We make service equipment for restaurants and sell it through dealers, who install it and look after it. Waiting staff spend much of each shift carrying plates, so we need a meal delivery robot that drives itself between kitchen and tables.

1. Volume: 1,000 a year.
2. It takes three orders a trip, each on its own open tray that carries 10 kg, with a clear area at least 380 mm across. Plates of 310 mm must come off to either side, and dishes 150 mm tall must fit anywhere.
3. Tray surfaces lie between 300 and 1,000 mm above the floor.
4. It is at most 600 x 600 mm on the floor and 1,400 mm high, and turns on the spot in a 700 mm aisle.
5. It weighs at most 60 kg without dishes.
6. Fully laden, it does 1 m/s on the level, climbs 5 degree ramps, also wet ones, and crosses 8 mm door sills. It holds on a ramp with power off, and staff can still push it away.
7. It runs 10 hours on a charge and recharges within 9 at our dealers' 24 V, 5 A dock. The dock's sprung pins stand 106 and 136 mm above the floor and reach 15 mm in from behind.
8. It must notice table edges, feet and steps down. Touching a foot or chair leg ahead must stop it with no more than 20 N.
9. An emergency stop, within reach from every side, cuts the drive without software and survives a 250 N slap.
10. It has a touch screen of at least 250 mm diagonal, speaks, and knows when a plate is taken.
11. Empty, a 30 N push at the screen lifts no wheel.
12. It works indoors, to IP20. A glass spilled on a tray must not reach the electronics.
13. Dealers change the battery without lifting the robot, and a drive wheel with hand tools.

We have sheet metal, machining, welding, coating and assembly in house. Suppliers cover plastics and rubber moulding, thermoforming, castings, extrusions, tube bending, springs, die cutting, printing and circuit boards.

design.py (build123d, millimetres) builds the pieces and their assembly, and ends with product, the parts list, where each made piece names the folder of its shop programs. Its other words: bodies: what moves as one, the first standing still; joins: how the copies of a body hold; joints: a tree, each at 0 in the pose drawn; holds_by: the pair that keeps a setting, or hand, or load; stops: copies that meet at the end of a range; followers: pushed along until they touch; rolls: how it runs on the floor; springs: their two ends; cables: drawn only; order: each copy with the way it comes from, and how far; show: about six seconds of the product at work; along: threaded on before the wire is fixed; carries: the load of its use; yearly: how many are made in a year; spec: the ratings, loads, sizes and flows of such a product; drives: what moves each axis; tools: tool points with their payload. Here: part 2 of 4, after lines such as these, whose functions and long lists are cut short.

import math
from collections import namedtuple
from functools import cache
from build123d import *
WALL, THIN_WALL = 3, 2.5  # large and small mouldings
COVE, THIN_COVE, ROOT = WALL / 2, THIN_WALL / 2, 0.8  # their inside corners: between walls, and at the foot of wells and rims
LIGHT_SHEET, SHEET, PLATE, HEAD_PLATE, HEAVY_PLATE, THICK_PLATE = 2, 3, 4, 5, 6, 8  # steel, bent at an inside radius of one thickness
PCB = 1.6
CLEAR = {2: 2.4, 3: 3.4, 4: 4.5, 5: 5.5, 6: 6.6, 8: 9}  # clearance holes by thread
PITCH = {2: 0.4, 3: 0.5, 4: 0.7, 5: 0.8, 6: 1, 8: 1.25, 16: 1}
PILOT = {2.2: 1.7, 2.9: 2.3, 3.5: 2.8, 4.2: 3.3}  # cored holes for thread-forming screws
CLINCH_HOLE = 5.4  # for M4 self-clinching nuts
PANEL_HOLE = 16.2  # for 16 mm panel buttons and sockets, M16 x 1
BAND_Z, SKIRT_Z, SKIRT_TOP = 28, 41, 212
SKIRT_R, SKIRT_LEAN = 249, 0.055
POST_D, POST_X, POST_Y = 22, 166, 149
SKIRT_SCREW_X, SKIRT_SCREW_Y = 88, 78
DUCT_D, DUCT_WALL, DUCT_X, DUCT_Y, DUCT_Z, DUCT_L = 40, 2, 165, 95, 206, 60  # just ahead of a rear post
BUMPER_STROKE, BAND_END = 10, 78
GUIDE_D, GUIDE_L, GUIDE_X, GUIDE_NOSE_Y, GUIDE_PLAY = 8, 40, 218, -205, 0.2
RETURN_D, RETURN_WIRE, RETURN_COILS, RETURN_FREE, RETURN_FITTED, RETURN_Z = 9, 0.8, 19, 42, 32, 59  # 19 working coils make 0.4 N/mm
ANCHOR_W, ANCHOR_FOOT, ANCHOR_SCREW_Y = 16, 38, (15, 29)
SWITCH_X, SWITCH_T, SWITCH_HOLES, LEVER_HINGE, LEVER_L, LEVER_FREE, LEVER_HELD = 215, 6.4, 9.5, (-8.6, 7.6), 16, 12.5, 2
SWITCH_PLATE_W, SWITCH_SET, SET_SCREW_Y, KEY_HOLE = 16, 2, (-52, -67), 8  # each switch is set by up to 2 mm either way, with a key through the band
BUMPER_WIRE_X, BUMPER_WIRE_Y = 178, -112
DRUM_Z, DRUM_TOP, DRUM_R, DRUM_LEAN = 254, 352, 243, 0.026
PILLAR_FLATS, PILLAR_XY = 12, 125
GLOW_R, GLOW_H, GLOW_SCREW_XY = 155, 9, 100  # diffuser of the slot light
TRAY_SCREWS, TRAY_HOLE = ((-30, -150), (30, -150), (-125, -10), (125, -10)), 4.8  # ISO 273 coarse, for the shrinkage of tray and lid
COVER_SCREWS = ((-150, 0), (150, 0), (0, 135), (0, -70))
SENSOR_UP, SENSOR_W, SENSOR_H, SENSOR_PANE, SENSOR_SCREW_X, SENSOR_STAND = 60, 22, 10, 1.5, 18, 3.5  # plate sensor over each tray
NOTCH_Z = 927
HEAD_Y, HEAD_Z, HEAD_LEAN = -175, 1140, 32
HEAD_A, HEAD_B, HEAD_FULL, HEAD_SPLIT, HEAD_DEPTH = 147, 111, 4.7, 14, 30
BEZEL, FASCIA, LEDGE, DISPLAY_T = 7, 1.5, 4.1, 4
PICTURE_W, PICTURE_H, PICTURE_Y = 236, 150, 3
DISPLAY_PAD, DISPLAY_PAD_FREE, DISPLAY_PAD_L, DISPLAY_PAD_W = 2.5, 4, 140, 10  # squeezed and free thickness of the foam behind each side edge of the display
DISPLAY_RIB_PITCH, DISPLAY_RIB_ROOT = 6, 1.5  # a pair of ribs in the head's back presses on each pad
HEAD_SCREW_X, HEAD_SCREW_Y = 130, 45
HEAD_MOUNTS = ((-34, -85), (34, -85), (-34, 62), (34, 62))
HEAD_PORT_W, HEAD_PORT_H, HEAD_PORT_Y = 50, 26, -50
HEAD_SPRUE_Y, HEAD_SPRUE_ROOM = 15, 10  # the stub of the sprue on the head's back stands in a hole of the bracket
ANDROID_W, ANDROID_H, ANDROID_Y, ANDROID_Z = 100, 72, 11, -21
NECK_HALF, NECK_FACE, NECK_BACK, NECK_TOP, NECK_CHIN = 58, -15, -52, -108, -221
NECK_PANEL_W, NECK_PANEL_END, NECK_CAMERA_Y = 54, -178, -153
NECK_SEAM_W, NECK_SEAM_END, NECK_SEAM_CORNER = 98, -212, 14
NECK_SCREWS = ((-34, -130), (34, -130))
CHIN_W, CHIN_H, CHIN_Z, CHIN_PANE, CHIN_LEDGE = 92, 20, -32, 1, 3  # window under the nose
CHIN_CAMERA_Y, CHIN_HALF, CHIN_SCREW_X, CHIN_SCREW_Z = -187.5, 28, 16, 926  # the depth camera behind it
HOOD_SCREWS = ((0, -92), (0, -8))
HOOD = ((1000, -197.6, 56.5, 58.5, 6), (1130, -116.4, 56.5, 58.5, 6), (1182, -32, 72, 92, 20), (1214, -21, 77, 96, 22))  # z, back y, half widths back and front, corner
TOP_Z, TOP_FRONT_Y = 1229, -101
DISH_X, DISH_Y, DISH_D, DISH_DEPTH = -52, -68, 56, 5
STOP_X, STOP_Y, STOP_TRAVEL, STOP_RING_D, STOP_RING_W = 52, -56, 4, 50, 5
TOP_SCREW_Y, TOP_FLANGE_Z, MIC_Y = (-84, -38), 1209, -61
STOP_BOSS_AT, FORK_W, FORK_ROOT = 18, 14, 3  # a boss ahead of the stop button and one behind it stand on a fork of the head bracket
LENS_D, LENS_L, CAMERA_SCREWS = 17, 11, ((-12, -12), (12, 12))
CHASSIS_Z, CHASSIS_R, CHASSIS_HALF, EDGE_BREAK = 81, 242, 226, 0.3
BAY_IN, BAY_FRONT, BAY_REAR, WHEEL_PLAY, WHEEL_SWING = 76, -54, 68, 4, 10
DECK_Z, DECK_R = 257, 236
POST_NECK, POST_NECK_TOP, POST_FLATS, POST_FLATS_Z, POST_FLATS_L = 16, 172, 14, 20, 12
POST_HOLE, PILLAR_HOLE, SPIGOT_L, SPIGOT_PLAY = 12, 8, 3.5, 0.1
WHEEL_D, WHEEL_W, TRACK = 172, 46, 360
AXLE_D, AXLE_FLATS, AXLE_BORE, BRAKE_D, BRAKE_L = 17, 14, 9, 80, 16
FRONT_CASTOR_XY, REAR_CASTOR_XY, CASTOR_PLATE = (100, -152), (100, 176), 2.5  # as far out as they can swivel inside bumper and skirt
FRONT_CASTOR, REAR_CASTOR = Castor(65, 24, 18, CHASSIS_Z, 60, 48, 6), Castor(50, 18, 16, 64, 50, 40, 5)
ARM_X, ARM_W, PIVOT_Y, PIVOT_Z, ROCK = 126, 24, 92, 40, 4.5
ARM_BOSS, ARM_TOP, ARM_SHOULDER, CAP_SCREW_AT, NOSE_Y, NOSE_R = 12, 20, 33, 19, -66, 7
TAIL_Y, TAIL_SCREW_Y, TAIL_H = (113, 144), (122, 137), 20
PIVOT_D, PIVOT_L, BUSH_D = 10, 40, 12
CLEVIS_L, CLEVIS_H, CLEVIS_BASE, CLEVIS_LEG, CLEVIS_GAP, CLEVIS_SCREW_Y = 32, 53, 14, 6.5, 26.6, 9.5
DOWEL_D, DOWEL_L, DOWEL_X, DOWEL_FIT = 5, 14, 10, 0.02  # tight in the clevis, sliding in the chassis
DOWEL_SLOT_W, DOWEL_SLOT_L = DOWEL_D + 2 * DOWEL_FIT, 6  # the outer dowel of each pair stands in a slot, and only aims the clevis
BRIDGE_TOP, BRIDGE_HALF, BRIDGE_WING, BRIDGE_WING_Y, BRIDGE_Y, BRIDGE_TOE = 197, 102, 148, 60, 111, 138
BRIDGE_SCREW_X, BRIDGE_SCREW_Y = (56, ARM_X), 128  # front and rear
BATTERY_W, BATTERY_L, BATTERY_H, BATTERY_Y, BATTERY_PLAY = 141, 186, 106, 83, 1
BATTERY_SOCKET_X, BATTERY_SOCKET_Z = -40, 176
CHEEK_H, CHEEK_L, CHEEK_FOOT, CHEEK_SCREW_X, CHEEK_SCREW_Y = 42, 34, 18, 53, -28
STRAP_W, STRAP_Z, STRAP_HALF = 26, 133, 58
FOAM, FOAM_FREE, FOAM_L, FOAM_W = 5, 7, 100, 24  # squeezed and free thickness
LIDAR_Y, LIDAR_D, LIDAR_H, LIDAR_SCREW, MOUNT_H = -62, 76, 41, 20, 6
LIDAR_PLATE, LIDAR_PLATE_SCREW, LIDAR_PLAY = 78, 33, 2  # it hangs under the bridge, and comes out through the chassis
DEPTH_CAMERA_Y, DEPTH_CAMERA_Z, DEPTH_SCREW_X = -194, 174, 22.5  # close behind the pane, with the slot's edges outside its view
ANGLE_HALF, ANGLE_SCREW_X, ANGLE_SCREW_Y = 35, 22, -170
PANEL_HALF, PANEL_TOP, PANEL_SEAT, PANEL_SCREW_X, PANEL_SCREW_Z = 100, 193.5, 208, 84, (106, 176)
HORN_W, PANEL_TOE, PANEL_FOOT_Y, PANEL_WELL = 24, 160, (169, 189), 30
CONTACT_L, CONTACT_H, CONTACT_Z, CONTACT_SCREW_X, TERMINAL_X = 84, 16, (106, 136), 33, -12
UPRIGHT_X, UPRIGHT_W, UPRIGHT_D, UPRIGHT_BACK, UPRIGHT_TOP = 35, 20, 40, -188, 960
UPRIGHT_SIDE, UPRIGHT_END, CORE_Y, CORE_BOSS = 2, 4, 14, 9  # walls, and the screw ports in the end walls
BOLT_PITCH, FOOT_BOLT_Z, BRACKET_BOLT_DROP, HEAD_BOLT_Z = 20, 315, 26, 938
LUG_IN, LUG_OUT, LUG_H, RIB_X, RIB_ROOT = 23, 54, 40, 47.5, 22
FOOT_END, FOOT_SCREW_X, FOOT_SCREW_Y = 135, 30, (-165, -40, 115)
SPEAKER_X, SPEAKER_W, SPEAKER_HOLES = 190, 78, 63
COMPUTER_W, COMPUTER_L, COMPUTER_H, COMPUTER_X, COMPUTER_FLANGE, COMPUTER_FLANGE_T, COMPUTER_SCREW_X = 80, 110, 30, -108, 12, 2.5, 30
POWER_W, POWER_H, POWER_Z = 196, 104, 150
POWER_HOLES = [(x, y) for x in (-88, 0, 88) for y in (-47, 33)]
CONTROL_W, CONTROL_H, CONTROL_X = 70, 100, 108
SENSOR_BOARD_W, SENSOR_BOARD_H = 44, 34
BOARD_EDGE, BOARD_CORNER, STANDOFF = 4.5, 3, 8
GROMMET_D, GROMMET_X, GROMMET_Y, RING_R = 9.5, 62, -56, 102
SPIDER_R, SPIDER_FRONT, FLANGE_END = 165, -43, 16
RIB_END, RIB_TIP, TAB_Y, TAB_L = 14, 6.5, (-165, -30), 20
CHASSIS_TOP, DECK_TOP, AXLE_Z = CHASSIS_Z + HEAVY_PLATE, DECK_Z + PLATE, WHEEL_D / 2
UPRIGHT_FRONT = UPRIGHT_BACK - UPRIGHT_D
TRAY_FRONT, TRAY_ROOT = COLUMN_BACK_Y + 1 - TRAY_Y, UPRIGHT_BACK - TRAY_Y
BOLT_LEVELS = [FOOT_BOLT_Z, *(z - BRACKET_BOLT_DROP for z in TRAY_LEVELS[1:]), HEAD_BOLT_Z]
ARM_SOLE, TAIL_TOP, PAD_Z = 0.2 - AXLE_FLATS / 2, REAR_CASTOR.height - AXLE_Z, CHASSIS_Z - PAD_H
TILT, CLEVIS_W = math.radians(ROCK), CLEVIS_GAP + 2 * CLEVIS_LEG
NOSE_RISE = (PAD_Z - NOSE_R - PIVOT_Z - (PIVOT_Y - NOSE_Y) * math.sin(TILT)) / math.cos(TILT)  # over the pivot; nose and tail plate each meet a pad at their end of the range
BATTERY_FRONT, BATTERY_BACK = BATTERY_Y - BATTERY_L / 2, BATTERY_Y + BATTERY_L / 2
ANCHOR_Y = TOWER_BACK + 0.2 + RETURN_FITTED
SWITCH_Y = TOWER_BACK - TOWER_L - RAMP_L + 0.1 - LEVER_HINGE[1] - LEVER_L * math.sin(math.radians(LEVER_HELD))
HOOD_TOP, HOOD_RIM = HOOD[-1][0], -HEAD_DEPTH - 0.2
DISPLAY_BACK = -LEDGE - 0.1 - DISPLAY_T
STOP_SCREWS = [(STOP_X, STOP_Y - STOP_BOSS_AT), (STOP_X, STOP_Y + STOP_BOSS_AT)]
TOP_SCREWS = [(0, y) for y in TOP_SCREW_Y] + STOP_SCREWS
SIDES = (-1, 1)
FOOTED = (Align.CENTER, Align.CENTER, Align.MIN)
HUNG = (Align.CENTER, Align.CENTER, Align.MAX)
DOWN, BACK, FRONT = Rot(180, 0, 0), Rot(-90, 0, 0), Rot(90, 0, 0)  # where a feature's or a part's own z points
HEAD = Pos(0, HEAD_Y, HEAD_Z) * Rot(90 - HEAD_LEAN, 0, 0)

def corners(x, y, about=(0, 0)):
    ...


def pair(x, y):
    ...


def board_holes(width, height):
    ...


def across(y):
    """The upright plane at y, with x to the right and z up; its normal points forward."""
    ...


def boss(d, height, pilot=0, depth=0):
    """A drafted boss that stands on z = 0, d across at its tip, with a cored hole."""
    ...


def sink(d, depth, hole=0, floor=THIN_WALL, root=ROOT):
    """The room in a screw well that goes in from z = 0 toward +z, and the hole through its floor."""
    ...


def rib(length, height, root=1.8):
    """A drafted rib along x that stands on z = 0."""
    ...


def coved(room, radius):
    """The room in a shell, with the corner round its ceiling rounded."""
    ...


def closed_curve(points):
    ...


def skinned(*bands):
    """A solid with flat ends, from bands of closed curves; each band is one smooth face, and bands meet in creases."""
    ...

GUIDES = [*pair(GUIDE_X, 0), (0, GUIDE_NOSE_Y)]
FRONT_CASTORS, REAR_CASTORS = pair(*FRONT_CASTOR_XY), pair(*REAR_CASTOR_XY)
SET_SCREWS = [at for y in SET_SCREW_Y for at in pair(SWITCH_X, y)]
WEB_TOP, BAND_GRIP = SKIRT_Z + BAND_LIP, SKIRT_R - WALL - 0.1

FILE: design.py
# ---------------------------------------------------------------- Head and neck

def head_points(inset, z):
    """Round the head's cushion-shaped outline."""
    a, b, points = HEAD_A - inset, HEAD_B - inset, []
    for step in range(48):
        turn = math.radians(7.5 * step - 90)
        r = (abs(math.cos(turn)) ** HEAD_FULL + abs(math.sin(turn)) ** HEAD_FULL) ** (-1 / HEAD_FULL)
        points.append((a * r * math.cos(turn), b * r * math.sin(turn), z))
    return points


def head_outline(inset, z):
    return closed_curve(head_points(inset, z))


@cache
def picture_window():
    with BuildSketch() as window:
        with Locations((0, PICTURE_Y)):
            RectangleRounded(PICTURE_W + 2.4, PICTURE_H + 2.4, 1)
    return window.sketch


def head_slab(inset, z0, z1):
    return skinned([head_outline(inset, z0), head_outline(inset, z1)])


@cache
def bezel_body(inset=0):
    rows = [(inset, -HEAD_SPLIT - bool(inset)), (inset + 0.3, -5 - inset), (inset + 1, -2.4 - inset), (inset + 2.6, -0.6 - inset), (inset + 5.5, 0.3 - inset)]
    rings = [head_outline(*row) for row in rows]
    return skinned(rings[:2], rings[1:])


@cache
def head_back_body(inset=0):
    rows = [(inset, -HEAD_SPLIT + bool(inset)), (inset + 0.3, -22 + inset / 4), (inset + 1.3, -25.6 + inset / 2), (inset * 0.7 + 4, -28.6 + inset * 0.9), (inset / 2 + 9, inset - HEAD_DEPTH)]
    rings = [head_outline(*row) for row in rows]
    return skinned(rings[:2], rings[1:])


@cache
def make_bezel():
    with BuildPart() as bezel:
        add(bezel_body())
        add(coved(skinned([head_outline(THIN_WALL - 0.1, -HEAD_SPLIT - 1), head_outline(THIN_WALL + 0.3, -LEDGE)]), THIN_COVE), mode=Mode.SUBTRACT)
        add(skinned([head_outline(BEZEL, -FASCIA - 0.1), head_outline(BEZEL - 0.1, 1)]), mode=Mode.SUBTRACT)
        extrude(picture_window(), -HEAD_SPLIT, mode=Mode.SUBTRACT)
        with Locations(*[Pos(x, y, -LEDGE) * DOWN for x, y in corners(HEAD_SCREW_X, HEAD_SCREW_Y)]):
            add(boss(6.4, HEAD_SPLIT - LEDGE, PILOT[2.9], HEAD_SPLIT - LEDGE))
    return bezel.part


@cache
def make_head_back():
    floor = THIN_WALL - HEAD_DEPTH
    with BuildPart() as back:
        add(head_back_body())
        add(head_back_body(THIN_WALL), mode=Mode.SUBTRACT)
        with Locations(*[(x, y, -HEAD_DEPTH) for x, y in corners(HEAD_SCREW_X, HEAD_SCREW_Y)]):
            add(boss(10.5, HEAD_DEPTH - HEAD_SPLIT))
            add(sink(7, HEAD_DEPTH - HEAD_SPLIT, 3.2), mode=Mode.SUBTRACT)
        with Locations(*[(x, y, floor) for x, y in HEAD_MOUNTS]):
            add(boss(8.5, 10))
            Cone(PILOT[4.2] / 2 - 0.15, PILOT[4.2] / 2 + 0.07, 24, mode=Mode.SUBTRACT)
        with Locations(*[(x, y + ANDROID_Y, floor) for x, y in board_holes(ANDROID_W, ANDROID_H)]):
            add(boss(6.2, ANDROID_Z - floor, PILOT[2.9], ANDROID_Z - floor + 0.5))
            Cylinder(PILOT[2.9] / 2 - 0.06, 0.8, align=HUNG, mode=Mode.SUBTRACT)
        with Locations(*[Pos((s * PICTURE_W + t * DISPLAY_RIB_PITCH) / 2, PICTURE_Y, floor) * Rot(0, 0, 90) for s in SIDES for t in SIDES]):  # behind the display's pads
            add(rib(DISPLAY_PAD_L, DISPLAY_BACK - DISPLAY_PAD - floor, DISPLAY_RIB_ROOT))
        with BuildSketch(Plane.XY.offset(-HEAD_DEPTH)):
            with Locations((0, HEAD_PORT_Y)):
                RectangleRounded(HEAD_PORT_W, HEAD_PORT_H, 6)
            with Locations(*HOOD_SCREWS):
                Circle(CLEAR[5] / 2)
        extrude(amount=THIN_WALL, mode=Mode.SUBTRACT)
        add(neck_bay(), mode=Mode.SUBTRACT)
    return back.part


@cache
def neck_bay():
    with BuildPart() as bay:
        with BuildSketch(Plane.XY.offset(-HEAD_SPLIT)):
            with Locations((0, NECK_TOP + 6)):
                Rectangle(2 * NECK_HALF + 1, 60, align=(Align.CENTER, Align.MAX))
        extrude(amount=-HEAD_DEPTH, taper=-1)
    return bay.part


@cache
def make_fascia():
    """The glossy front round the display."""
    points = head_points(BEZEL + 1, 0)
    with BuildPart() as fascia:
        with BuildSketch():
            with BuildLine():
                for k in range(0, len(points), 2):
                    ThreePointArc(points[k - 1], points[k], points[k + 1])
            make_face()
            add(picture_window(), mode=Mode.SUBTRACT)
        extrude(amount=FASCIA)
    return fascia.part


@cache
def make_display():
    """Its frame is taped behind the bezel's ledge and clamped there by two pads, and its touch glass lies flush with the fascia."""
    with BuildPart() as display:
        with Locations((0, PICTURE_Y)):
            Box(PICTURE_W, PICTURE_H, LEDGE + 1, align=HUNG)
        with Locations((0, PICTURE_Y, -LEDGE - 0.1)):
            Box(PICTURE_W + 10, PICTURE_H + 12, DISPLAY_T, align=HUNG)
    return display.part


@cache
def make_display_pad():
    """Firm polyurethane foam, as cut; the ribs of the head's back press 1.5 mm into it."""
    with BuildPart() as pad:
        with BuildSketch():
            RectangleRounded(DISPLAY_PAD_L, DISPLAY_PAD_W, 1)
        extrude(amount=DISPLAY_PAD_FREE)
    return pad.part


@cache
def neck_body(inset=0):
    """A face parallel to the screen that flares into a nose and turns under to the column."""
    top, back = NECK_TOP + 6 + bool(inset), NECK_BACK - bool(inset)
    with BuildPart() as body:
        with BuildSketch(Plane.YZ) as side:
            face, nose = NECK_FACE - inset, NECK_CHIN + inset
            Polygon((top, back), (top, face), (NECK_CHIN + 32, face), (nose + 6 - inset / 6, face + 5 - inset / 6), (nose, back), align=None)
            fillet(side.vertices().sort_by_distance((NECK_CHIN + 32, face, 0))[0], 40 + inset)
            fillet(side.vertices().group_by(Axis.Y)[-1], 10 - inset)
        extrude(amount=NECK_HALF + 2, both=True)
        with BuildSketch(Plane.XZ):
            with Locations((0, NECK_BACK - 2)):
                Trapezoid(2 * (NECK_HALF - inset), 50, 89, align=(Align.CENTER, Align.MIN))
        extrude(amount=-NECK_CHIN + 5, mode=Mode.INTERSECT)
        flanks = body.faces().sort_by(Axis.X)
        fillet([e for f in (flanks[0], flanks[-1]) for e in f.edges() if e.center().Y < top - 1 and e.center().Z > back + 1], 6 - inset)
        with BuildSketch(Plane.XY.offset(NECK_FACE - inset)) as panel:  # raised camera panel
            with Locations((0, NECK_TOP - 4.5 - inset)):
                Rectangle(NECK_PANEL_W - 2 * inset, NECK_TOP - 4.5 - NECK_PANEL_END - 2 * inset, align=(Align.CENTER, Align.MAX))
            fillet(panel.vertices().group_by(Axis.Y)[0], 9 - inset)
        extrude(amount=2, taper=30)
    return body.part


CHIN_LEAN = math.atan2(6, NECK_FACE + 5 - NECK_BACK)
CHIN = Plane((0, NECK_CHIN + (CHIN_Z - NECK_BACK) * math.tan(CHIN_LEAN), CHIN_Z), x_dir=(1, 0, 0), z_dir=(0, -math.cos(CHIN_LEAN), math.sin(CHIN_LEAN)))  # the nose's underside


@cache
def chin_prism(grow):
    """The outline of the nose's window, along the depth camera's axis."""
    with BuildPart() as prism:
        with BuildSketch(across(NECK_CHIN + 12)):
            with Locations((0, CHIN_Z)):
                RectangleRounded(CHIN_W + 2 * grow, CHIN_H + 2 * grow, 5 + grow)
        extrude(amount=60)
    return prism.part


@cache
def chin_recess():
    with BuildPart() as recess:
        add(chin_prism(0.3))
        split(bisect_by=CHIN.offset(-CHIN_PANE - 0.1))
        add(chin_prism(-CHIN_LEDGE))
    return recess.part


@cache
def make_nose_window():
    """Black to the eye, and clear to the depth camera's infrared."""
    with BuildPart() as window:
        with BuildSketch():
            RectangleRounded(CHIN_W, CHIN_H, 5)
        extrude(amount=CHIN_PANE)
    return window.part


@cache
def make_neck():
    ceiling = NECK_FACE - THIN_WALL
    with BuildPart() as seam:  # the joint round its face is a groove
        for grow, taper, mode in ((0.4, -2, Mode.ADD), (-0.4, 2, Mode.SUBTRACT)):
            with BuildSketch(Plane.XY.offset(ceiling)):
                with Locations((0, NECK_SEAM_END - grow)):
                    RectangleRounded(NECK_SEAM_W + 2 * grow, -NECK_SEAM_END, NECK_SEAM_CORNER + grow, align=(Align.CENTER, Align.MIN))
            extrude(amount=10, taper=taper, mode=mode)
        add(neck_body(0.7), mode=Mode.SUBTRACT)
    with BuildPart() as neck:
        add(neck_body())
        add(neck_body(THIN_WALL), mode=Mode.SUBTRACT)
        add(seam.part, mode=Mode.SUBTRACT)
        split(bisect_by=Plane.XZ.offset(-NECK_TOP))
        split(bisect_by=Plane(HEAD.inverse() * Pos(0, 0, NOTCH_Z + 0.4)))
        with Locations(*[Pos(x, y, ceiling) * DOWN for x, y in NECK_SCREWS]):
            add(boss(7.5, HEAD_DEPTH + ceiling, PILOT[3.5], HEAD_DEPTH + ceiling))
        with Locations(*[Pos(x, NECK_CAMERA_Y + y, ceiling + 2) * DOWN for x, y in CAMERA_SCREWS]):
            add(boss(5, LENS_L - 1.5, PILOT[2.2], 7))
        with Locations((0, NECK_CAMERA_Y, NECK_FACE + 2)):
            CounterSinkHole(LENS_D / 2 + 0.3, LENS_D / 2 + 1.5, THIN_WALL + 0.1, 90)
        add(chin_recess(), mode=Mode.SUBTRACT)
    return neck.part


def hood_plan(back, half_back, front, half_front, corner, front_corner=0):
    with BuildSketch() as plan:
        Polygon((-half_front, front), (half_front, front), (half_back, back), (-half_back, back), align=None)
        fillet(plan.vertices().group_by(Axis.Y)[-1], corner)
        if front_corner:
            fillet(plan.vertices().group_by(Axis.Y)[0], front_corner)
    return plan.sketch


@cache
def hood_body(inset=0):
    """The back of the neck, which spreads behind the screen into the housing of the stop button; in the head's frame."""
    lean = math.radians(HEAD_LEAN)
    with BuildPart() as body:
        for z, back, half_back, half_front, corner in HOOD:
            front = HEAD_Y + (20 - inset + (z - HEAD_Z) * math.sin(lean)) / math.cos(lean)
            with BuildSketch(Plane(HEAD.inverse() * Pos(0, 0, z + 0.7 * inset))):
                add(hood_plan(back - 0.75 * inset, half_back - inset, front, half_front - inset, corner - inset))
        loft(ruled=True)
    return body.part


@cache
def hood_bounds():
    """The hood lies behind the head and the neck, and ends in the column."""
    with BuildPart() as bounds:
        with BuildSketch(Plane.YZ):
            Polygon((NECK_TOP - 12, -200), (300, -200), (300, HOOD_RIM), (NECK_TOP + 1.4, HOOD_RIM), (NECK_TOP + 0.2, NECK_BACK - 0.2), (NECK_TOP - 14, NECK_BACK - 0.2), align=None)
        extrude(amount=200, both=True)
    return bounds.part


@cache
def make_hood():
    depth = -NECK_BACK + 3 - HEAD_DEPTH - HEAD_PLATE
    with BuildPart() as room:  # upright, with its upper crease rounded
        add(HEAD * hood_body(THIN_WALL))
        crease = room.edges().filter_by_position(Axis.Z, HOOD[2][0], HOOD[2][0] + THIN_WALL)
        fillet(crease.sort_by(Axis.Y)[1:], THIN_COVE)
    with BuildPart() as hood:
        add(hood_body())
        add(HEAD.inverse() * room.part, mode=Mode.SUBTRACT)
        add(hood_bounds(), mode=Mode.INTERSECT)
        with Locations(*[(x, y, NECK_BACK - 3) for x, y in HOOD_SCREWS]):
            with Locations(Pos(0, 0, 1) * Rot(0, 0, 90)):
                add(boss(13.5, depth - 1))
                fillet(hood.edges(Select.NEW), ROOT)
            with Locations((0, 0, -1)):
                add(sink(9.5, depth + 1, CLEAR[4]), mode=Mode.SUBTRACT)
    return hood.part


@cache
def top_body(inset=0):
    _, back, half_back, half_front, corner = HOOD[-1]
    drop = bool(inset)
    with BuildPart() as body:
        with BuildSketch(Plane.XY.offset(HOOD_TOP + 0.2 - drop)):
            add(hood_plan(back + 1 - inset, half_back + 1 - inset, TOP_FRONT_Y + inset, half_front + 1 - inset, corner + 1 - inset, 8 - inset))
        extrude(amount=TOP_Z - HOOD_TOP - 0.2 + drop - inset, taper=1.5)
        fillet(body.edges().group_by(Axis.Z)[-1], 3.5 - inset)
        with Locations((DISH_X, DISH_Y, TOP_Z - inset)):  # dish round the ceiling camera
            Cone(LENS_D / 2 + 3 + inset / 6, DISH_D / 2 + inset / 6, DISH_DEPTH, align=HUNG, mode=Mode.SUBTRACT)
    return body.part


@cache
def head_room():
    """The head's back with a little play, in the robot's frame."""
    return HEAD * head_back_body(-0.4)


@cache
def make_top_cover():
    ceiling = TOP_Z - THIN_WALL
    with BuildPart() as cover:
        add(top_body())
        add(top_body(THIN_WALL), mode=Mode.SUBTRACT)
        add(head_room(), mode=Mode.SUBTRACT)
        with Locations(*[Pos(x, y, ceiling) * DOWN for x, y in TOP_SCREWS]):
            add(boss(7.5, ceiling - TOP_FLANGE_Z, PILOT[3.5], ceiling - TOP_FLANGE_Z - 1))
        with Locations(*[Pos(DISH_X + x, DISH_Y + y, TOP_Z - DISH_DEPTH) * DOWN for x, y in CAMERA_SCREWS]):
            add(boss(5, LENS_L, PILOT[2.2], 7))
        with BuildSketch(Plane.XY.offset(TOP_Z)):
            with Locations((DISH_X, DISH_Y)):
                Circle(LENS_D / 2 + 0.3)
            with Locations((STOP_X, STOP_Y)):
                Circle(PANEL_HOLE / 2)
            with Locations((0, MIC_Y)):  # microphone ports
                Circle(1.5)
                with PolarLocations(6.5, 6), Locations((0, 0), (6.5, 0)):
                    Circle(1.5)
        extrude(amount=-DISH_DEPTH - WALL, mode=Mode.SUBTRACT)
        with BuildSketch(Plane.XY.offset(TOP_Z)):  # sunk ring round the stop button
            with Locations((STOP_X, STOP_Y)):
                Circle(STOP_RING_D / 2)
                Circle(STOP_RING_D / 2 - STOP_RING_W, mode=Mode.SUBTRACT)
        extrude(amount=-0.8, taper=20, mode=Mode.SUBTRACT)
    return cover.part


# ---------------------------------------------------------------- Sheet metal

def bent(points, thickness):
    """The section of a bent sheet, from the corners of its middle line."""
    with BuildSketch() as section:
        with BuildLine():
            FilletPolyline(*points, radius=1.5 * thickness)
        trace(line_width=thickness)
    return section.sketch


def holes(*groups):
    """Circles from (diameter, places) pairs; a tapped hole has its thread's major diameter."""
    with BuildSketch() as pattern:
        for d, places in groups:
            with Locations(*places):
                Circle(d / 2)
    return pattern.sketch


CASTOR_SCREWS = [at for centre in FRONT_CASTORS for at in corners(FRONT_CASTOR.holes / 2, FRONT_CASTOR.holes / 2, centre)]
REAR_CASTOR_SCREWS = [at for centre in REAR_CASTORS for at in corners(REAR_CASTOR.holes / 2, REAR_CASTOR.holes / 2, centre)]
CLEVIS_SCREWS = corners(ARM_X, CLEVIS_SCREW_Y, (0, PIVOT_Y))
DOWEL_HOLES, DOWEL_SLOTS = pair(ARM_X - DOWEL_X, PIVOT_Y), pair(ARM_X + DOWEL_X, PIVOT_Y)
DOWELS = sorted(DOWEL_HOLES + DOWEL_SLOTS)
BRIDGE_SCREWS = [at for s, x in zip(SIDES, BRIDGE_SCREW_X) for at in pair(x, s * BRIDGE_SCREW_Y)]
LIDAR_SCREWS, LIDAR_PLATE_SCREWS = (corners(half, half, (0, LIDAR_Y)) for half in (LIDAR_SCREW, LIDAR_PLATE_SCREW))
CHIN_SCREWS = pair(CHIN_SCREW_X, CHIN_SCREW_Z)
ANGLE_SCREWS, CHEEK_SCREWS = pair(ANGLE_SCREW_X, ANGLE_SCREW_Y), pair(CHEEK_SCREW_X, CHEEK_SCREW_Y)
ANCHOR_SCREWS = [at for y in ANCHOR_SCREW_Y for at in pair(GUIDE_X, ANCHOR_Y + y)]
BUMPER_WIRES = pair(BUMPER_WIRE_X, BUMPER_WIRE_Y)
SWITCH_SCREWS = [(s * SWITCH_X + t * SWITCH_HOLES / 2, SWITCH_Y) for s in SIDES for t in SIDES]
PANEL_FEET = [at for y in PANEL_FOOT_Y for at in pair(PANEL_SCREW_X, y)]
UPRIGHT_SCREWS = corners(UPRIGHT_X, CORE_Y, (0, UPRIGHT_BACK - UPRIGHT_D / 2))
FOOT_SCREWS = [(s * FOOT_SCREW_X, y) for s in SIDES for y in FOOT_SCREW_Y]
SPEAKER_SCREWS = [at for s in SIDES for at in corners(SPEAKER_HOLES / 2, SPEAKER_HOLES / 2, (s * SPEAKER_X, 0))]
CONTROL_SCREWS = [(CONTROL_X + x, y) for x, y in board_holes(CONTROL_W, CONTROL_H)]
POWER_SCREWS = [(x, POWER_Z + z) for x, z in POWER_HOLES]
COMPUTER_HOLES = corners(COMPUTER_SCREW_X, (COMPUTER_L + COMPUTER_FLANGE) / 2)
COMPUTER_SCREWS = [(COMPUTER_X + x, y) for x, y in COMPUTER_HOLES]


@cache
def make_chassis():
    """Its front rim is the bumper's end stop."""
    with BuildPart() as chassis:
        with BuildSketch():
            Circle(CHASSIS_R)
            with Locations((0, BUMPER_STROKE)):
                Circle(SKIRT_R - WALL - SKIRT_LEAN * (CHASSIS_TOP - SKIRT_Z), mode=Mode.INTERSECT)
            Rectangle(2 * CHASSIS_HALF, 2 * SKIRT_R, mode=Mode.INTERSECT)
        extrude(amount=HEAVY_PLATE)
        with BuildSketch() as bays:  # wheels with their arms and leads, and the way for the lidar
            with Locations(*pair(TRACK / 2, 0)):
                Rectangle(WHEEL_W + 2 * WHEEL_PLAY, WHEEL_D + 2 * WHEEL_SWING)
            with Locations(*pair((BAY_IN + TRACK / 2) / 2, BAY_FRONT)):
                Rectangle(TRACK / 2 - BAY_IN, BAY_REAR - BAY_FRONT, align=(Align.CENTER, Align.MIN))
            with Locations((0, LIDAR_Y)):
                Rectangle(LIDAR_PLATE + 2 * LIDAR_PLAY, LIDAR_PLATE + 2 * LIDAR_PLAY)
            fillet(bays.vertices(), 6)
            add(holes((6, CASTOR_SCREWS + BRIDGE_SCREWS + CHEEK_SCREWS + GUIDES), (4, ANGLE_SCREWS + ANCHOR_SCREWS), (5, SET_SCREWS), (CLEAR[6], CLEVIS_SCREWS), (DOWEL_D + DOWEL_FIT, DOWEL_HOLES),
                      (CLEAR[4], PANEL_FEET), (POST_HOLE, corners(POST_X, POST_Y)), (GROMMET_D, BUMPER_WIRES)))
            with Locations(*DOWEL_SLOTS):
                SlotOverall(DOWEL_SLOT_L, DOWEL_SLOT_W)
        extrude(amount=HEAVY_PLATE, mode=Mode.SUBTRACT)
    return chassis.part


@cache
def make_deck():
    with BuildPart() as deck:
        with BuildSketch():
            Circle(DECK_R)
            add(holes((POST_HOLE, corners(POST_X, POST_Y)), (PILLAR_HOLE, corners(PILLAR_XY, PILLAR_XY)), (CLEAR[5], UPRIGHT_SCREWS), (CLEAR[6], FOOT_SCREWS),
                      (3, SPEAKER_SCREWS + CONTROL_SCREWS), (4, COMPUTER_SCREWS), (CLEAR[3], corners(GLOW_SCREW_XY, GLOW_SCREW_XY)),
                      (DUCT_D + 0.6, [(DUCT_X, DUCT_Y)]), (GROMMET_D, [(GROMMET_X, GROMMET_Y)])), mode=Mode.SUBTRACT)
            for y in range(-25, 26, 10):  # speaker grilles
                with Locations(*pair(SPEAKER_X, y)):
                    SlotOverall(2 * math.sqrt(32 ** 2 - y ** 2), 5, mode=Mode.SUBTRACT)
        extrude(amount=PLATE)
    return deck.part

@cache
def make_bridge():
    """Spans the battery on one front leg and two rear ones, and carries lidar, skirt and power board."""
    leg, top, foot = BRIDGE_Y - SHEET / 2, BRIDGE_TOP - SHEET / 2, CHASSIS_TOP + SHEET / 2
    with BuildPart() as bridge:
        extrude(Plane.YZ * bent([(-BRIDGE_TOE, foot), (-leg, foot), (-leg, top), (0, top)], SHEET), BRIDGE_HALF - 8, both=True)
        for s in SIDES:
            extrude(Plane.YZ.offset(s * ARM_X) * bent([(BRIDGE_WING_Y, top), (leg, top), (leg, foot), (BRIDGE_TOE, foot)], SHEET), BRIDGE_WING - ARM_X, both=True)
        with BuildSketch(Plane.XY.offset(BRIDGE_TOP)):
            RectangleRounded(2 * BRIDGE_HALF, 2 * BRIDGE_Y - 24, 8)
            with Locations((0, BRIDGE_WING_Y)):
                Rectangle(2 * ARM_X, BRIDGE_Y - 12 - BRIDGE_WING_Y, align=(Align.CENTER, Align.MIN))
        extrude(amount=-SHEET)
        with BuildSketch(Plane.XY.offset(BRIDGE_TOP)):
            add(holes((CLINCH_HOLE, corners(SKIRT_SCREW_X, SKIRT_SCREW_Y) + LIDAR_PLATE_SCREWS), (LIDAR_D + 1, [(0, LIDAR_Y)]), (70, [(0, 35)])))
        extrude(amount=-SHEET, mode=Mode.SUBTRACT)
        extrude(Pos(0, 0, CHASSIS_TOP) * holes((CLEAR[6], BRIDGE_SCREWS)), SHEET, mode=Mode.SUBTRACT)
        extrude(across(-BRIDGE_Y) * holes((3, POWER_SCREWS), (56, pair(44, POWER_Z - 7))), -SHEET, mode=Mode.SUBTRACT)
    return bridge.part


@cache
def make_battery_stop():
    """The battery slides home between its two cheeks, against a pad on its wall; its two feet stand clear of the lidar's way."""
    t = LIGHT_SHEET
    wall, cheek, foot = BATTERY_FRONT - FOAM - t / 2, BATTERY_W / 2 + BATTERY_PLAY + t / 2, CHASSIS_TOP + t / 2
    with BuildPart() as stop:
        for s in SIDES:
            extrude(Plane.YZ.offset(s * CHEEK_SCREW_X) * bent([(CHEEK_SCREW_Y - 9, foot), (wall, foot), (wall, CHASSIS_TOP + CHEEK_H)], t), CHEEK_FOOT / 2, both=True)
        extrude(Pos(0, 0, CHASSIS_TOP + 8) * bent([(-cheek, wall + CHEEK_L), (-cheek, wall), (cheek, wall), (cheek, wall + CHEEK_L)], t), CHEEK_H - 8, dir=(0, 0, 1))
        extrude(Pos(0, 0, CHASSIS_TOP) * holes((CLEAR[6], CHEEK_SCREWS)), t, mode=Mode.SUBTRACT)
    return stop.part


@cache
def make_battery_strap():
    """Screwed across the panel brackets, it presses the battery forward."""
    t = LIGHT_SHEET
    middle, wing, end = BATTERY_BACK + FOAM + t / 2, PANEL_SEAT + t / 2, PANEL_SCREW_X + 9
    with BuildPart() as strap:
        extrude(Pos(0, 0, STRAP_Z) * bent([(-end, wing), (-STRAP_HALF, wing), (-STRAP_HALF, middle), (STRAP_HALF, middle), (STRAP_HALF, wing), (end, wing)], t), STRAP_W / 2, both=True)
        extrude(across(PANEL_SEAT) * holes((CLEAR[4], pair(PANEL_SCREW_X, STRAP_Z))), -t, mode=Mode.SUBTRACT)
    return strap.part


@cache
def make_battery_pad():
    """As cut; the battery squeezes it by 2 mm."""
    with BuildPart() as pad:
        with BuildSketch():
            RectangleRounded(FOAM_L, FOAM_W, 4)
        extrude(amount=FOAM_FREE)
    return pad.part


@cache
def make_axle_cap():
    with BuildPart() as cap:
        with BuildSketch():
            RectangleRounded(ARM_W, 2 * CAP_SCREW_AT + 20, 4)
            add(holes((CLEAR[6], [(0, s * CAP_SCREW_AT) for s in SIDES])), mode=Mode.SUBTRACT)
        extrude(amount=-THICK_PLATE)
    return cap.part


@cache
def make_camera_bracket():
    t = LIGHT_SHEET
    with BuildPart() as bracket:
        extrude(Plane.YZ * bent([(ANGLE_SCREW_Y + 10, CHASSIS_TOP + t / 2), (DEPTH_CAMERA_Y + t / 2, CHASSIS_TOP + t / 2), (DEPTH_CAMERA_Y + t / 2, DEPTH_CAMERA_Z + 12)], t), ANGLE_HALF, both=True)
        fillet(bracket.edges().filter_by(Axis.Y).group_by(Axis.Z)[-1], 5)
        extrude(Pos(0, 0, CHASSIS_TOP) * holes((CLEAR[4], ANGLE_SCREWS)), t, mode=Mode.SUBTRACT)
        extrude(across(DEPTH_CAMERA_Y) * holes((CLEAR[3], pair(DEPTH_SCREW_X, DEPTH_CAMERA_Z))), -t, mode=Mode.SUBTRACT)
    return bracket.part


@cache
def make_nose_bracket():
    """Screwed to the head bracket's leg, it points the second depth camera at the floor ahead, 58 degrees down."""
    t, lean = LIGHT_SHEET, math.radians(HEAD_LEAN)
    leg, tip = UPRIGHT_FRONT - HEAD_PLATE - t / 2, (HEAD * Pos(0, CHIN_CAMERA_Y + t / 2, CHIN_Z + 7)).position
    knee = tip.Z - (leg - tip.Y) * math.tan(lean)
    with BuildPart() as bracket:
        extrude(Plane.YZ * bent([(leg, CHIN_SCREW_Z - 7), (leg, knee), (tip.Y, tip.Z)], t), CHIN_HALF, both=True)
        extrude(across(leg) * holes((CLEAR[4], CHIN_SCREWS), (CLEAR[6], [(0, HEAD_BOLT_Z)])), t, both=True, mode=Mode.SUBTRACT)
        extrude(HEAD * Pos(0, CHIN_CAMERA_Y, CHIN_Z) * BACK * holes((CLEAR[3], pair(DEPTH_SCREW_X, 0))), t, mode=Mode.SUBTRACT)
    return bracket.part


@cache
def make_tail_plate():
    """Screwed onto an arm's tail, it carries the rear castor further in; turned over, it serves the other side."""
    castor = (REAR_CASTOR_XY[0] - ARM_X, REAR_CASTOR_XY[1])
    with BuildPart() as plate:
        with BuildSketch() as outline:
            x, y, half = *castor, REAR_CASTOR.plate / 2
            Polygon((-ARM_W / 2, TAIL_Y[0]), (ARM_W / 2, TAIL_Y[0]), (ARM_W / 2, y - half), (x + half, y + half), (x - half, y + half), (x - half, y - half), align=None)
            fillet(outline.vertices(), 5)
            add(holes((CLEAR[6], [(0, y) for y in TAIL_SCREW_Y]), (REAR_CASTOR.screw, corners(REAR_CASTOR.holes / 2, REAR_CASTOR.holes / 2, castor))), mode=Mode.SUBTRACT)
        extrude(amount=HEAVY_PLATE / 2, both=True)
    return plate.part


@cache
def make_switch_plate():
    """Carries a bumper switch, and slides on two screws under the chassis. With the bumper held in by a 0.8 feeler,
    it is slid back until the switch clicks, and locked: so neither the switch's scatter nor the moulding's counts."""
    back, front = SWITCH_Y + 5, SET_SCREW_Y[-1] - 10
    with BuildPart() as plate:
        with BuildSketch():
            with Locations((0, back)):
                RectangleRounded(SWITCH_PLATE_W, back - front, 2, align=(Align.CENTER, Align.MAX))
            with Locations(*[(0, y) for y in SET_SCREW_Y]):
                SlotCenterToCenter(2 * SWITCH_SET, CLEAR[5], rotation=90, mode=Mode.SUBTRACT)
            add(holes((2, pair(SWITCH_HOLES / 2, SWITCH_Y))), mode=Mode.SUBTRACT)
        extrude(amount=HEAVY_PLATE)
    return plate.part


@cache
def make_spring_anchor():
    """Hangs under the chassis behind a tower of the bumper; the screw in its leg guides the spring."""
    with BuildPart() as anchor:
        extrude(Plane.YZ * bent([(SHEET / 2, WEB_TOP + 1 - CHASSIS_Z), (SHEET / 2, -SHEET / 2), (ANCHOR_FOOT, -SHEET / 2)], SHEET), ANCHOR_W / 2, both=True)
        extrude(holes((CLEAR[4], [(0, y) for y in ANCHOR_SCREW_Y])), -SHEET, mode=Mode.SUBTRACT)
        extrude(across(0) * holes((6, [(0, RETURN_Z - CHASSIS_Z)])), -SHEET, mode=Mode.SUBTRACT)
    return anchor.part


@cache
def make_panel_bracket():
    """One on each side of the battery, which its foot guides; it takes the strap and the rear panel."""
    foot, horn = CHASSIS_TOP + PLATE / 2, PANEL_SEAT - PLATE / 2
    with BuildPart() as bracket:
        extrude(Plane.YZ * bent([(PANEL_TOE, foot), (horn, foot), (horn, PANEL_SCREW_Z[1] + 10)], PLATE), HORN_W / 2, both=True)
        fillet(bracket.edges().filter_by(Axis.Y).group_by(Axis.Z)[-1], 8)
        extrude(Pos(0, 0, CHASSIS_TOP) * holes((4, [(0, y) for y in PANEL_FOOT_Y])), PLATE, mode=Mode.SUBTRACT)
        extrude(across(PANEL_SEAT) * holes((4, [(0, z) for z in (*PANEL_SCREW_Z, STRAP_Z)])), PLATE, mode=Mode.SUBTRACT)
    return bracket.part


@cache
def make_lidar_mount():
    with BuildPart() as mount:
        with BuildSketch():
            Circle(LIDAR_D / 2)
            add(holes((4.5, corners(LIDAR_SCREW, LIDAR_SCREW)), (20, [(0, 0)])), mode=Mode.SUBTRACT)
        extrude(amount=MOUNT_H)
    return mount.part


@cache
def make_lidar_plate():
    with BuildPart() as plate:
        with BuildSketch():
            RectangleRounded(LIDAR_PLATE, LIDAR_PLATE, 6)
            add(holes((CLEAR[4], corners(LIDAR_PLATE_SCREW, LIDAR_PLATE_SCREW)), (CLEAR[3], corners(LIDAR_SCREW, LIDAR_SCREW)), (GROMMET_D, [(0, 0)])), mode=Mode.SUBTRACT)
        extrude(amount=SHEET)
    return plate.part


@cache
def make_charging_contact():
    with BuildPart() as contact:
        with BuildSketch():
            SlotOverall(CONTACT_L, CONTACT_H)
            add(holes((3, [(-CONTACT_SCREW_X, 0), (TERMINAL_X, 0), (CONTACT_SCREW_X, 0)])), mode=Mode.SUBTRACT)
        extrude(amount=PLATE)
    return contact.part


@cache
def make_crossplate():
    with BuildPart() as plate:
        with BuildSketch():
            RectangleRounded(2 * UPRIGHT_X + UPRIGHT_W, BOLT_PITCH + 22, 4)
            add(holes((6, corners(UPRIGHT_X, BOLT_PITCH / 2)), (4, [(0, 0)])), mode=Mode.SUBTRACT)
        extrude(amount=HEAVY_PLATE)
    return plate.part


@cache
def make_lug():
    """About the middle of its two bolts; welded to the end of a rib or flange, it lies on an upright."""
    with BuildPart() as lug:
        with BuildSketch():
            with Locations(((LUG_IN + LUG_OUT) / 2 - UPRIGHT_X, 0)):
                RectangleRounded(LUG_OUT - LUG_IN, LUG_H, 2)
            add(holes((CLEAR[6], [(0, s * BOLT_PITCH / 2) for s in SIDES])), mode=Mode.SUBTRACT)
        extrude(amount=THICK_PLATE)
    return lug.part


@cache
def make_spine_foot():
    """A channel on the deck, with flanges that taper from the lugs to the rear."""
    start, high = UPRIGHT_BACK + THICK_PLATE, FOOT_BOLT_Z + LUG_H / 2 - DECK_TOP
    with BuildPart() as foot:
        extrude(across(start) * bent([(-RIB_X, high), (-RIB_X, SHEET / 2), (RIB_X, SHEET / 2), (RIB_X, high)], SHEET), FOOT_END - start, dir=(0, 1, 0))
        with BuildSketch(Plane.YZ):
            Polygon((start, -1), (FOOT_END, -1), (FOOT_END, FLANGE_END), (UPRIGHT_BACK + RIB_ROOT, high), (start, high), align=None)
        extrude(amount=LUG_OUT, both=True, mode=Mode.INTERSECT)
        extrude(holes((CLEAR[6], FOOT_SCREWS)), SHEET, mode=Mode.SUBTRACT)
    return foot.part


@cache
def make_tray_bracket():
    """The plate under a tray, about the tray's centre; two ribs are tabbed and welded into it."""
    with BuildSketch() as windows:
        Circle(SPIDER_R - 24)
        with Locations((0, RIB_END + 6)):
            Rectangle(2 * SPIDER_R, 2 * SPIDER_R, align=(Align.CENTER, Align.MAX), mode=Mode.SUBTRACT)
        Rectangle(2 * LUG_OUT, 2 * SPIDER_R, mode=Mode.SUBTRACT)
        fillet(windows.vertices(), 10)
    with BuildPart() as bracket:
        with BuildSketch() as spider:
            Circle(SPIDER_R)
            with Locations((0, SPIDER_FRONT)):
                Rectangle(2 * SPIDER_R, SPIDER_R, align=(Align.CENTER, Align.MAX), mode=Mode.SUBTRACT)
            with Locations((0, TRAY_FRONT + 0.5)):
                Rectangle(2 * LUG_OUT, -TRAY_FRONT, align=(Align.CENTER, Align.MIN))
            fillet(spider.vertices().group_by(Axis.Y)[1], 20)
            fillet(spider.vertices().group_by(Axis.Y)[0], 4)
            add(windows.sketch, mode=Mode.SUBTRACT)
            with Locations(*[(s * RIB_X, y) for s in SIDES for y in TAB_Y]):
                Rectangle(PLATE + 0.4, TAB_L + 0.4, mode=Mode.SUBTRACT)
            add(holes((4, TRAY_SCREWS + COVER_SCREWS)), mode=Mode.SUBTRACT)
        extrude(amount=-PLATE)
    return bracket.part


@cache
def make_tray_rib():
    """Flat, with x along the tray's y and y up from the tray's underside."""
    root, top, bottom = TRAY_ROOT + THICK_PLATE, LUG_H / 2 - BRACKET_BOLT_DROP, -LUG_H / 2 - BRACKET_BOLT_DROP
    with BuildPart() as tray_rib:
        with BuildSketch():
            Polygon((root, top), (root, bottom), (TRAY_ROOT + RIB_ROOT, bottom), (RIB_END, -RIB_TIP), (RIB_END, -PLATE), (root + 2, -PLATE), align=None)
            with Locations(*[(y, -PLATE) for y in TAB_Y]):
                Rectangle(TAB_L, PLATE - 1, align=(Align.CENTER, Align.MIN))
        extrude(amount=PLATE / 2, both=True)
    return tray_rib.part


@cache
def make_head_bracket():
    """Rises from the uprights, leans back through the neck and behind the screen, and ends level under the top cover, where a fork bears the stop button."""
    lean, leg, shelf = math.radians(HEAD_LEAN), UPRIGHT_FRONT - HEAD_PLATE / 2, TOP_FLANGE_Z - HEAD_PLATE / 2
    behind = HEAD_DEPTH + HEAD_PLATE / 2
    knee = HEAD_Z + ((leg - HEAD_Y) * math.cos(lean) - behind) / math.sin(lean)
    brow = HEAD_Y + (behind + (shelf - HEAD_Z) * math.sin(lean)) / math.cos(lean)
    on_head = Plane(HEAD * Pos(0, 0, -HEAD_DEPTH))
    with BuildPart() as bracket:
        extrude(Plane.YZ * bent([(leg, HEAD_BOLT_Z - 21), (leg, knee), (brow, shelf), (TOP_SCREW_Y[1] + FORK_W / 2, shelf)], HEAD_PLATE), UPRIGHT_X + UPRIGHT_W / 2, both=True)
        with BuildSketch(on_head):  # narrow between camera and stop button
            with Locations(*[(s * 54, HEAD_MOUNTS[-1][1] + 12) for s in SIDES]):
                RectangleRounded(60, 100, 4, align=(Align.CENTER, Align.MIN))
        extrude(amount=100, both=True, mode=Mode.SUBTRACT)
        with BuildSketch(Plane.XY.offset(TOP_FLANGE_Z)):  # fork
            with Locations(*[(x / 2, y) for x, y in STOP_SCREWS]):
                SlotCenterToCenter(STOP_X, FORK_W)
        extrude(amount=-HEAD_PLATE)
        fillet(bracket.edges(Select.NEW).filter_by(Axis.Z).filter_by_position(Axis.Y, brow, TOP_SCREW_Y[1]), FORK_ROOT)
        with BuildSketch(on_head):
            add(holes((CLEAR[4], HEAD_MOUNTS), (3.9, NECK_SCREWS), (4, HOOD_SCREWS), (HEAD_SPRUE_ROOM, [(0, HEAD_SPRUE_Y)])))
            with Locations((0, HEAD_PORT_Y)):
                RectangleRounded(HEAD_PORT_W + 4, HEAD_PORT_H + 4, 8)
        extrude(amount=-HEAD_PLATE, mode=Mode.SUBTRACT)
        extrude(across(UPRIGHT_FRONT) * holes((5, corners(UPRIGHT_X, BOLT_PITCH / 2, (0, HEAD_BOLT_Z))), (4, [(0, HEAD_BOLT_Z), *CHIN_SCREWS])), HEAD_PLATE, mode=Mode.SUBTRACT)
        extrude(Pos(0, 0, TOP_FLANGE_Z) * holes((3.9, TOP_SCREWS)), -HEAD_PLATE, mode=Mode.SUBTRACT)
    return bracket.part


# ---------------------------------------------------------------- Machined and sawn pieces

@cache
def tapped(d, depth):
    """A blind tapped hole down from z = 0: the thread, and three pitches more of the core drill with its point."""
    core, bottom = (d - PITCH[d]) / 2, -depth - 3 * PITCH[d]
    with BuildPart() as hole:
        with BuildSketch(Plane.XZ):
            Polygon((0, 0), (0, bottom - 0.36 * core), (core, bottom), (core, -depth), (d / 2, -depth), (d / 2, 0), align=None)
        revolve()
    return hole.part


def turned(*profile):
    """A solid of revolution about z from (r, z) corners."""
    with BuildPart() as part:
        with BuildSketch(Plane.XZ):
            Polygon(*profile, align=None)
        revolve()
    return part.part


def spigot(hole):
    """Goes from z = 0 into a hole of the plate below, with a lead-in."""
    r = (hole - SPIGOT_PLAY) / 2
    return turned((0, 0), (0, -SPIGOT_L), (r - 0.4, -SPIGOT_L), (r, 0.4 - SPIGOT_L), (r, 0))


POST_L, POST_STEP, POST_THREAD = DECK_Z - CHASSIS_TOP, POST_NECK_TOP - CHASSIS_TOP, 18
PILLAR_L, PILLAR_THREAD = DRUM_TOP - WALL - DECK_TOP, 13
ARM_THREAD, AXLE_SLOT_R = 15, 4.2


@cache
def make_post():
    """Inside the skirt it is turned down, clear of the bumper's stroke, and has two spanner flats."""
    with BuildPart() as post:
        Cylinder(POST_NECK / 2, POST_STEP, align=FOOTED)
        with Locations((0, 0, POST_STEP)):
            Cylinder(POST_D / 2, POST_L - POST_STEP, align=FOOTED)
        with Locations(Location(), Pos(0, 0, POST_L) * DOWN):
            add(spigot(POST_HOLE))
        with Locations(Pos(0, 0, POST_L + SPIGOT_L), Pos(0, 0, -SPIGOT_L) * DOWN):
            add(tapped(8, POST_THREAD), mode=Mode.SUBTRACT)
        with Locations(*[(0, s * (POST_FLATS / 2 + 1), POST_FLATS_Z) for s in SIDES]):
            Box(POST_NECK, 2, POST_FLATS_L, mode=Mode.SUBTRACT)
    return post.part


@cache
def make_pillar():
    with BuildPart() as pillar:
        with BuildSketch():
            RegularPolygon(PILLAR_FLATS / 2, 6, major_radius=False)
        extrude(amount=PILLAR_L)
        add(spigot(PILLAR_HOLE))
        with Locations(Pos(0, 0, PILLAR_L), Pos(0, 0, -SPIGOT_L) * DOWN):
            add(tapped(5, PILLAR_THREAD), mode=Mode.SUBTRACT)
    return pillar.part


@cache
def clevis_section():
    """Its base lies on y = 0; the legs have lead-ins for the arm."""
    with BuildSketch() as section:
        Rectangle(CLEVIS_W, CLEVIS_H, align=(Align.CENTER, Align.MAX))
        with Locations((0, -CLEVIS_BASE)):
            RectangleRounded(CLEVIS_GAP, CLEVIS_H, 2, align=(Align.CENTER, Align.MAX), mode=Mode.SUBTRACT)
        chamfer(section.vertices().group_by(Axis.Y)[0], 1)
    return section.sketch


@cache
def make_clevis():
    """Two dowels aim it, and so its wheel; the pivot's shoulder lies in both legs."""
    with BuildPart() as clevis:
        extrude(Plane.XZ * clevis_section(), CLEVIS_L / 2, both=True)
        extrude(holes((6, [(0, s * CLEVIS_SCREW_Y) for s in SIDES]), (DOWEL_D - DOWEL_FIT, pair(DOWEL_X, 0))), -CLEVIS_BASE, mode=Mode.SUBTRACT)
        extrude(Plane.YZ * holes((PIVOT_D, [(0, PIVOT_Z - CHASSIS_Z)])), CLEVIS_W, both=True, mode=Mode.SUBTRACT)
    return clevis.part


def coil(d, wire, length):
    with BuildPart() as spring:
        with BuildSketch():
            Circle(d / 2)
            Circle(d / 2 - wire, mode=Mode.SUBTRACT)
        extrude(amount=length)
    return spring.part


@cache
def make_bumper_spring():
    return coil(RETURN_D, RETURN_WIRE, RETURN_FITTED)


@cache
def arm_outline():
    """About the axle; the slot is 0.2 shallower than the axle's flats, so that the cap squeezes them."""
    slot, nose_z, belly = AXLE_D / 2 + 0.1, PIVOT_Z + NOSE_RISE - AXLE_Z, PIVOT_Z - ARM_BOSS - AXLE_Z
    with BuildSketch() as outline:
        with BuildLine():
            nose = CenterArc((NOSE_Y, nose_z), NOSE_R, 90, 180)
            FilletPolyline(nose @ 1, (-50, nose_z - NOSE_R), (-ARM_SHOULDER, ARM_SOLE), (-slot, ARM_SOLE), radius=5)
            Line((-slot, ARM_SOLE), (-slot, 0))
            FilletPolyline((-slot, 0), (-slot, AXLE_FLATS / 2), (slot, AXLE_FLATS / 2), (slot, 0), radius=AXLE_SLOT_R)
            Line((slot, 0), (slot, ARM_SOLE))
            FilletPolyline((slot, ARM_SOLE), (ARM_SHOULDER, ARM_SOLE), (PIVOT_Y - 9, belly), (PIVOT_Y + 9, belly), (TAIL_Y[1], TAIL_TOP - TAIL_H), (TAIL_Y[1], TAIL_TOP), radius=5)
            FilletPolyline((TAIL_Y[1], TAIL_TOP), (70, TAIL_TOP), (38, ARM_TOP), (-ARM_SHOULDER, ARM_TOP), (-54, nose_z + NOSE_R), nose @ 0, radius=5)
        make_face()
    return outline.sketch


@cache
def make_arm():
    with BuildPart() as arm:
        extrude(Plane.YZ * arm_outline(), ARM_W / 2, both=True)
        with Locations(*[Pos(s * ARM_W / 2, PIVOT_Y, PIVOT_Z - AXLE_Z) * Rot(0, s * 90, 0) for s in SIDES]):  # H7 seat of the bushes, with lead-ins
            CounterSinkHole(BUSH_D / 2, BUSH_D / 2 + 0.5, ARM_W, 90)
        with Locations(*[Pos(0, s * CAP_SCREW_AT, ARM_SOLE) * DOWN for s in SIDES], *[Pos(0, y, TAIL_TOP) for y in TAIL_SCREW_Y]):
            add(tapped(6, ARM_THREAD), mode=Mode.SUBTRACT)
    return arm.part


CORE_D, CORE_THREAD = 4.2, 20
UPRIGHT_HOLES = [(CLEAR[5 if z == HEAD_BOLT_Z else 6], z + s * BOLT_PITCH / 2 - DECK_TOP) for z in BOLT_LEVELS for s in SIDES]


@cache
def upright_section():
    """Plain-walled aluminium profile 20 x 40: the clamp force of the through bolts goes straight down its two side walls."""
    with BuildSketch() as hollow:
        Rectangle(UPRIGHT_W - 2 * UPRIGHT_SIDE, UPRIGHT_D - 2 * UPRIGHT_END)
        add(holes((CORE_BOSS, [(0, s * CORE_Y) for s in SIDES])), mode=Mode.SUBTRACT)
        fillet(hollow.vertices(), 1)
    with BuildSketch() as section:
        RectangleRounded(UPRIGHT_W, UPRIGHT_D, 1)
        add(hollow.sketch, mode=Mode.SUBTRACT)
        add(holes((CORE_D, [(0, s * CORE_Y) for s in SIDES])), mode=Mode.SUBTRACT)
    return section.sketch


@cache
def make_upright():
    with BuildPart() as upright:
        extrude(upright_section(), UPRIGHT_TOP - DECK_TOP)
        extrude(holes((5, [(0, s * CORE_Y) for s in SIDES])), CORE_THREAD, mode=Mode.SUBTRACT)
        extrude(Plane.XZ * holes(*[(d, [(0, z)]) for d, z in UPRIGHT_HOLES]), UPRIGHT_D, both=True, mode=Mode.SUBTRACT)
    return upright.part


@cache
def make_cable_duct():
    with BuildPart() as duct:
        with BuildSketch():
            Circle(DUCT_D / 2)
            Circle(DUCT_D / 2 - DUCT_WALL, mode=Mode.SUBTRACT)
        extrude(amount=DUCT_L)
    return duct.part


# ---------------------------------------------------------------- Circuit boards

def bare_board(width, height, screws, hole=3.2):
    with BuildPart() as board:
        with BuildSketch():
            RectangleRounded(width, height, BOARD_CORNER)
            add(holes((hole, screws)), mode=Mode.SUBTRACT)
        extrude(amount=PCB)
    return board.part


@cache
def make_power_board():
    return bare_board(POWER_W, POWER_H, POWER_HOLES)


@cache
def make_control_board():
    return bare_board(CONTROL_W, CONTROL_H, board_holes(CONTROL_W, CONTROL_H))


@cache
def make_sensor_board():
    return bare_board(SENSOR_BOARD_W, SENSOR_BOARD_H, pair(SENSOR_SCREW_X, 0), 2.7)


# ---------------------------------------------------------------- Bought units

HUB_HALF, HUB_R, HUB_BEARING_Z = WHEEL_W / 2, 66, 8
AXLE_SHOULDER = ARM_X + ARM_W / 2 - TRACK / 2


@cache
def make_hub_stator():
    """Hollow axle, holding brake, stack and servo drive; z points outward from the wheel's middle."""
    end, r, brake = AXLE_SHOULDER - ARM_W - 2, AXLE_D / 2, -HUB_HALF - 1
    with BuildPart() as stator:
        add(turned((AXLE_BORE / 2, end), (r - 0.5, end), (r, end + 0.5), (r, AXLE_SHOULDER), (11, AXLE_SHOULDER), (11, brake - BRAKE_L), (BRAKE_D / 2, brake - BRAKE_L),
                   (BRAKE_D / 2, brake), (11, brake), (11, -HUB_BEARING_Z - 12.1), (r - 0.02, -HUB_BEARING_Z - 12.1),
                   (r - 0.02, 0.1 - HUB_BEARING_Z), (11, 0.1 - HUB_BEARING_Z), (11, -5), (28, -5), (28, -14), (54, -14), (54, 14), (28, 14), (28, 5), (11, 5), (11, HUB_BEARING_Z - 0.1),
                   (r - 0.02, HUB_BEARING_Z - 0.1), (r - 0.02, HUB_BEARING_Z + 11.5), (0, HUB_BEARING_Z + 11.5), (0, end + 10), (AXLE_BORE / 2, end + 10)))
        with Locations(*[(s * (AXLE_FLATS / 2 + 2), 0, AXLE_SHOULDER) for s in SIDES]):
            Box(4, AXLE_D, 40, align=HUNG, mode=Mode.SUBTRACT)
    return stator.part


@cache
def make_hub_rotor():
    """Magnet ring between two end shields."""
    seat = HUB_BEARING_Z + 12
    return turned((11.4, -HUB_HALF), (26, -HUB_HALF), (32, 2 - HUB_HALF), (60, 2 - HUB_HALF), (60, -HUB_HALF), (HUB_R, -HUB_HALF), (HUB_R, HUB_HALF), (60, HUB_HALF), (60, HUB_HALF - 2),
                  (32, HUB_HALF - 2), (26, HUB_HALF), (0, HUB_HALF), (0, seat), (20, seat), (20, HUB_BEARING_Z), (24, HUB_BEARING_Z), (24, 17), (54.7, 17), (54.7, -17), (24, -17),
                  (24, -HUB_BEARING_Z), (20, -HUB_BEARING_Z), (20, -seat), (11.4, -seat))


@cache
def make_hub_bearing():
    r = AXLE_D / 2
    return turned((r, 0), (12.2, 0), (12.2, 0.6), (17, 0.6), (17, 0), (20, 0), (20, 12), (17, 12), (17, 11.4), (12.2, 11.4), (12.2, 12), (r, 12))


@cache
def make_tyre():
    with BuildPart() as tyre:
        Cylinder(WHEEL_D / 2, WHEEL_W)
        fillet(tyre.edges().filter_by(GeomType.CIRCLE), 9)
        Hole(HUB_R)
    return tyre.part


def castor_axle(size):
    return Pos(0, size.trail, size.wheel / 2 - size.height) * Rot(0, 90, 0)


@cache
def make_castor_plate(size):
    with BuildPart() as plate:
        with BuildSketch():
            RectangleRounded(size.plate, size.plate, 5)
            add(holes((size.screw + 0.2, corners(size.holes / 2, size.holes / 2))), mode=Mode.SUBTRACT)
        extrude(amount=-CASTOR_PLATE)
        add(turned((0, -CASTOR_PLATE), (0, -14), (3.6, -14), (5.8, -12.2), (4, -12.2), (4, -5.9), (18.4, -5.9), (14.4, -CASTOR_PLATE)))  # upper race and king pin
    return plate.part


@cache
def make_castor_fork(size):
    leg = size.width / 2 + 3.5
    with BuildPart() as fork:
        extrude(Plane.XZ * bent([(-leg, -size.height), (-leg, -11), (leg, -11), (leg, -size.height)], 2), 50, both=True)
        with BuildSketch(Plane.YZ):
            with Locations((size.trail, size.wheel / 2 - size.height)):
                Circle(8)
            with Locations((0, -14)):
                Rectangle(40, 8)
            make_hull()
        extrude(amount=20, both=True, mode=Mode.INTERSECT)
        add(turned((0, -10), (20, -10), (18.4, -6), (0, -6)))  # lower race
        Hole(4.1)
        with Locations(castor_axle(size)):  # riveted axle
            Cylinder(3, 2 * leg)
            with Locations(*[(0, 0, s * (leg + 1.5)) for s in SIDES]):
                Cylinder(4.5, 1)
    return fork.part


@cache
def make_castor_wheel(size):
    with BuildPart() as wheel:
        with Locations(castor_axle(size)):
            Cylinder(size.wheel / 2, size.width)
        fillet(wheel.edges().filter_by(GeomType.CIRCLE), 6)
        with Locations(castor_axle(size)):
            Cylinder(7.4, size.width + 4.6)
            Cylinder(3.1, size.width + 10, mode=Mode.SUBTRACT)
    return wheel.part


@cache
def make_battery():
    with BuildPart() as battery:
        Box(BATTERY_W, BATTERY_L, BATTERY_H, align=FOOTED)
        fillet(battery.edges(), 2)
        with BuildSketch(across(BATTERY_L / 2)):  # sunk into its back: the keyed socket for power and data, and a finger grip
            with Locations((BATTERY_SOCKET_X, BATTERY_SOCKET_Z - CHASSIS_TOP)):
                RectangleRounded(16, 24, 3)
            with Locations((25, BATTERY_SOCKET_Z - CHASSIS_TOP - 4)):
                SlotOverall(70, 22)
        extrude(amount=15, mode=Mode.SUBTRACT)
    return battery.part


def with_holes(part, sketch, depth):
    with BuildPart() as unit:
        add(part)
        extrude(sketch, depth, mode=Mode.SUBTRACT)
    return unit.part


@cache
def make_lidar():
    r = LIDAR_D / 2
    return with_holes(turned((0, 0), (r, 0), (r, 19), (r - 2, 21), (r - 2, LIDAR_H - 3), (r - 5, LIDAR_H), (0, LIDAR_H)), holes((3, corners(LIDAR_SCREW, LIDAR_SCREW))), 6)
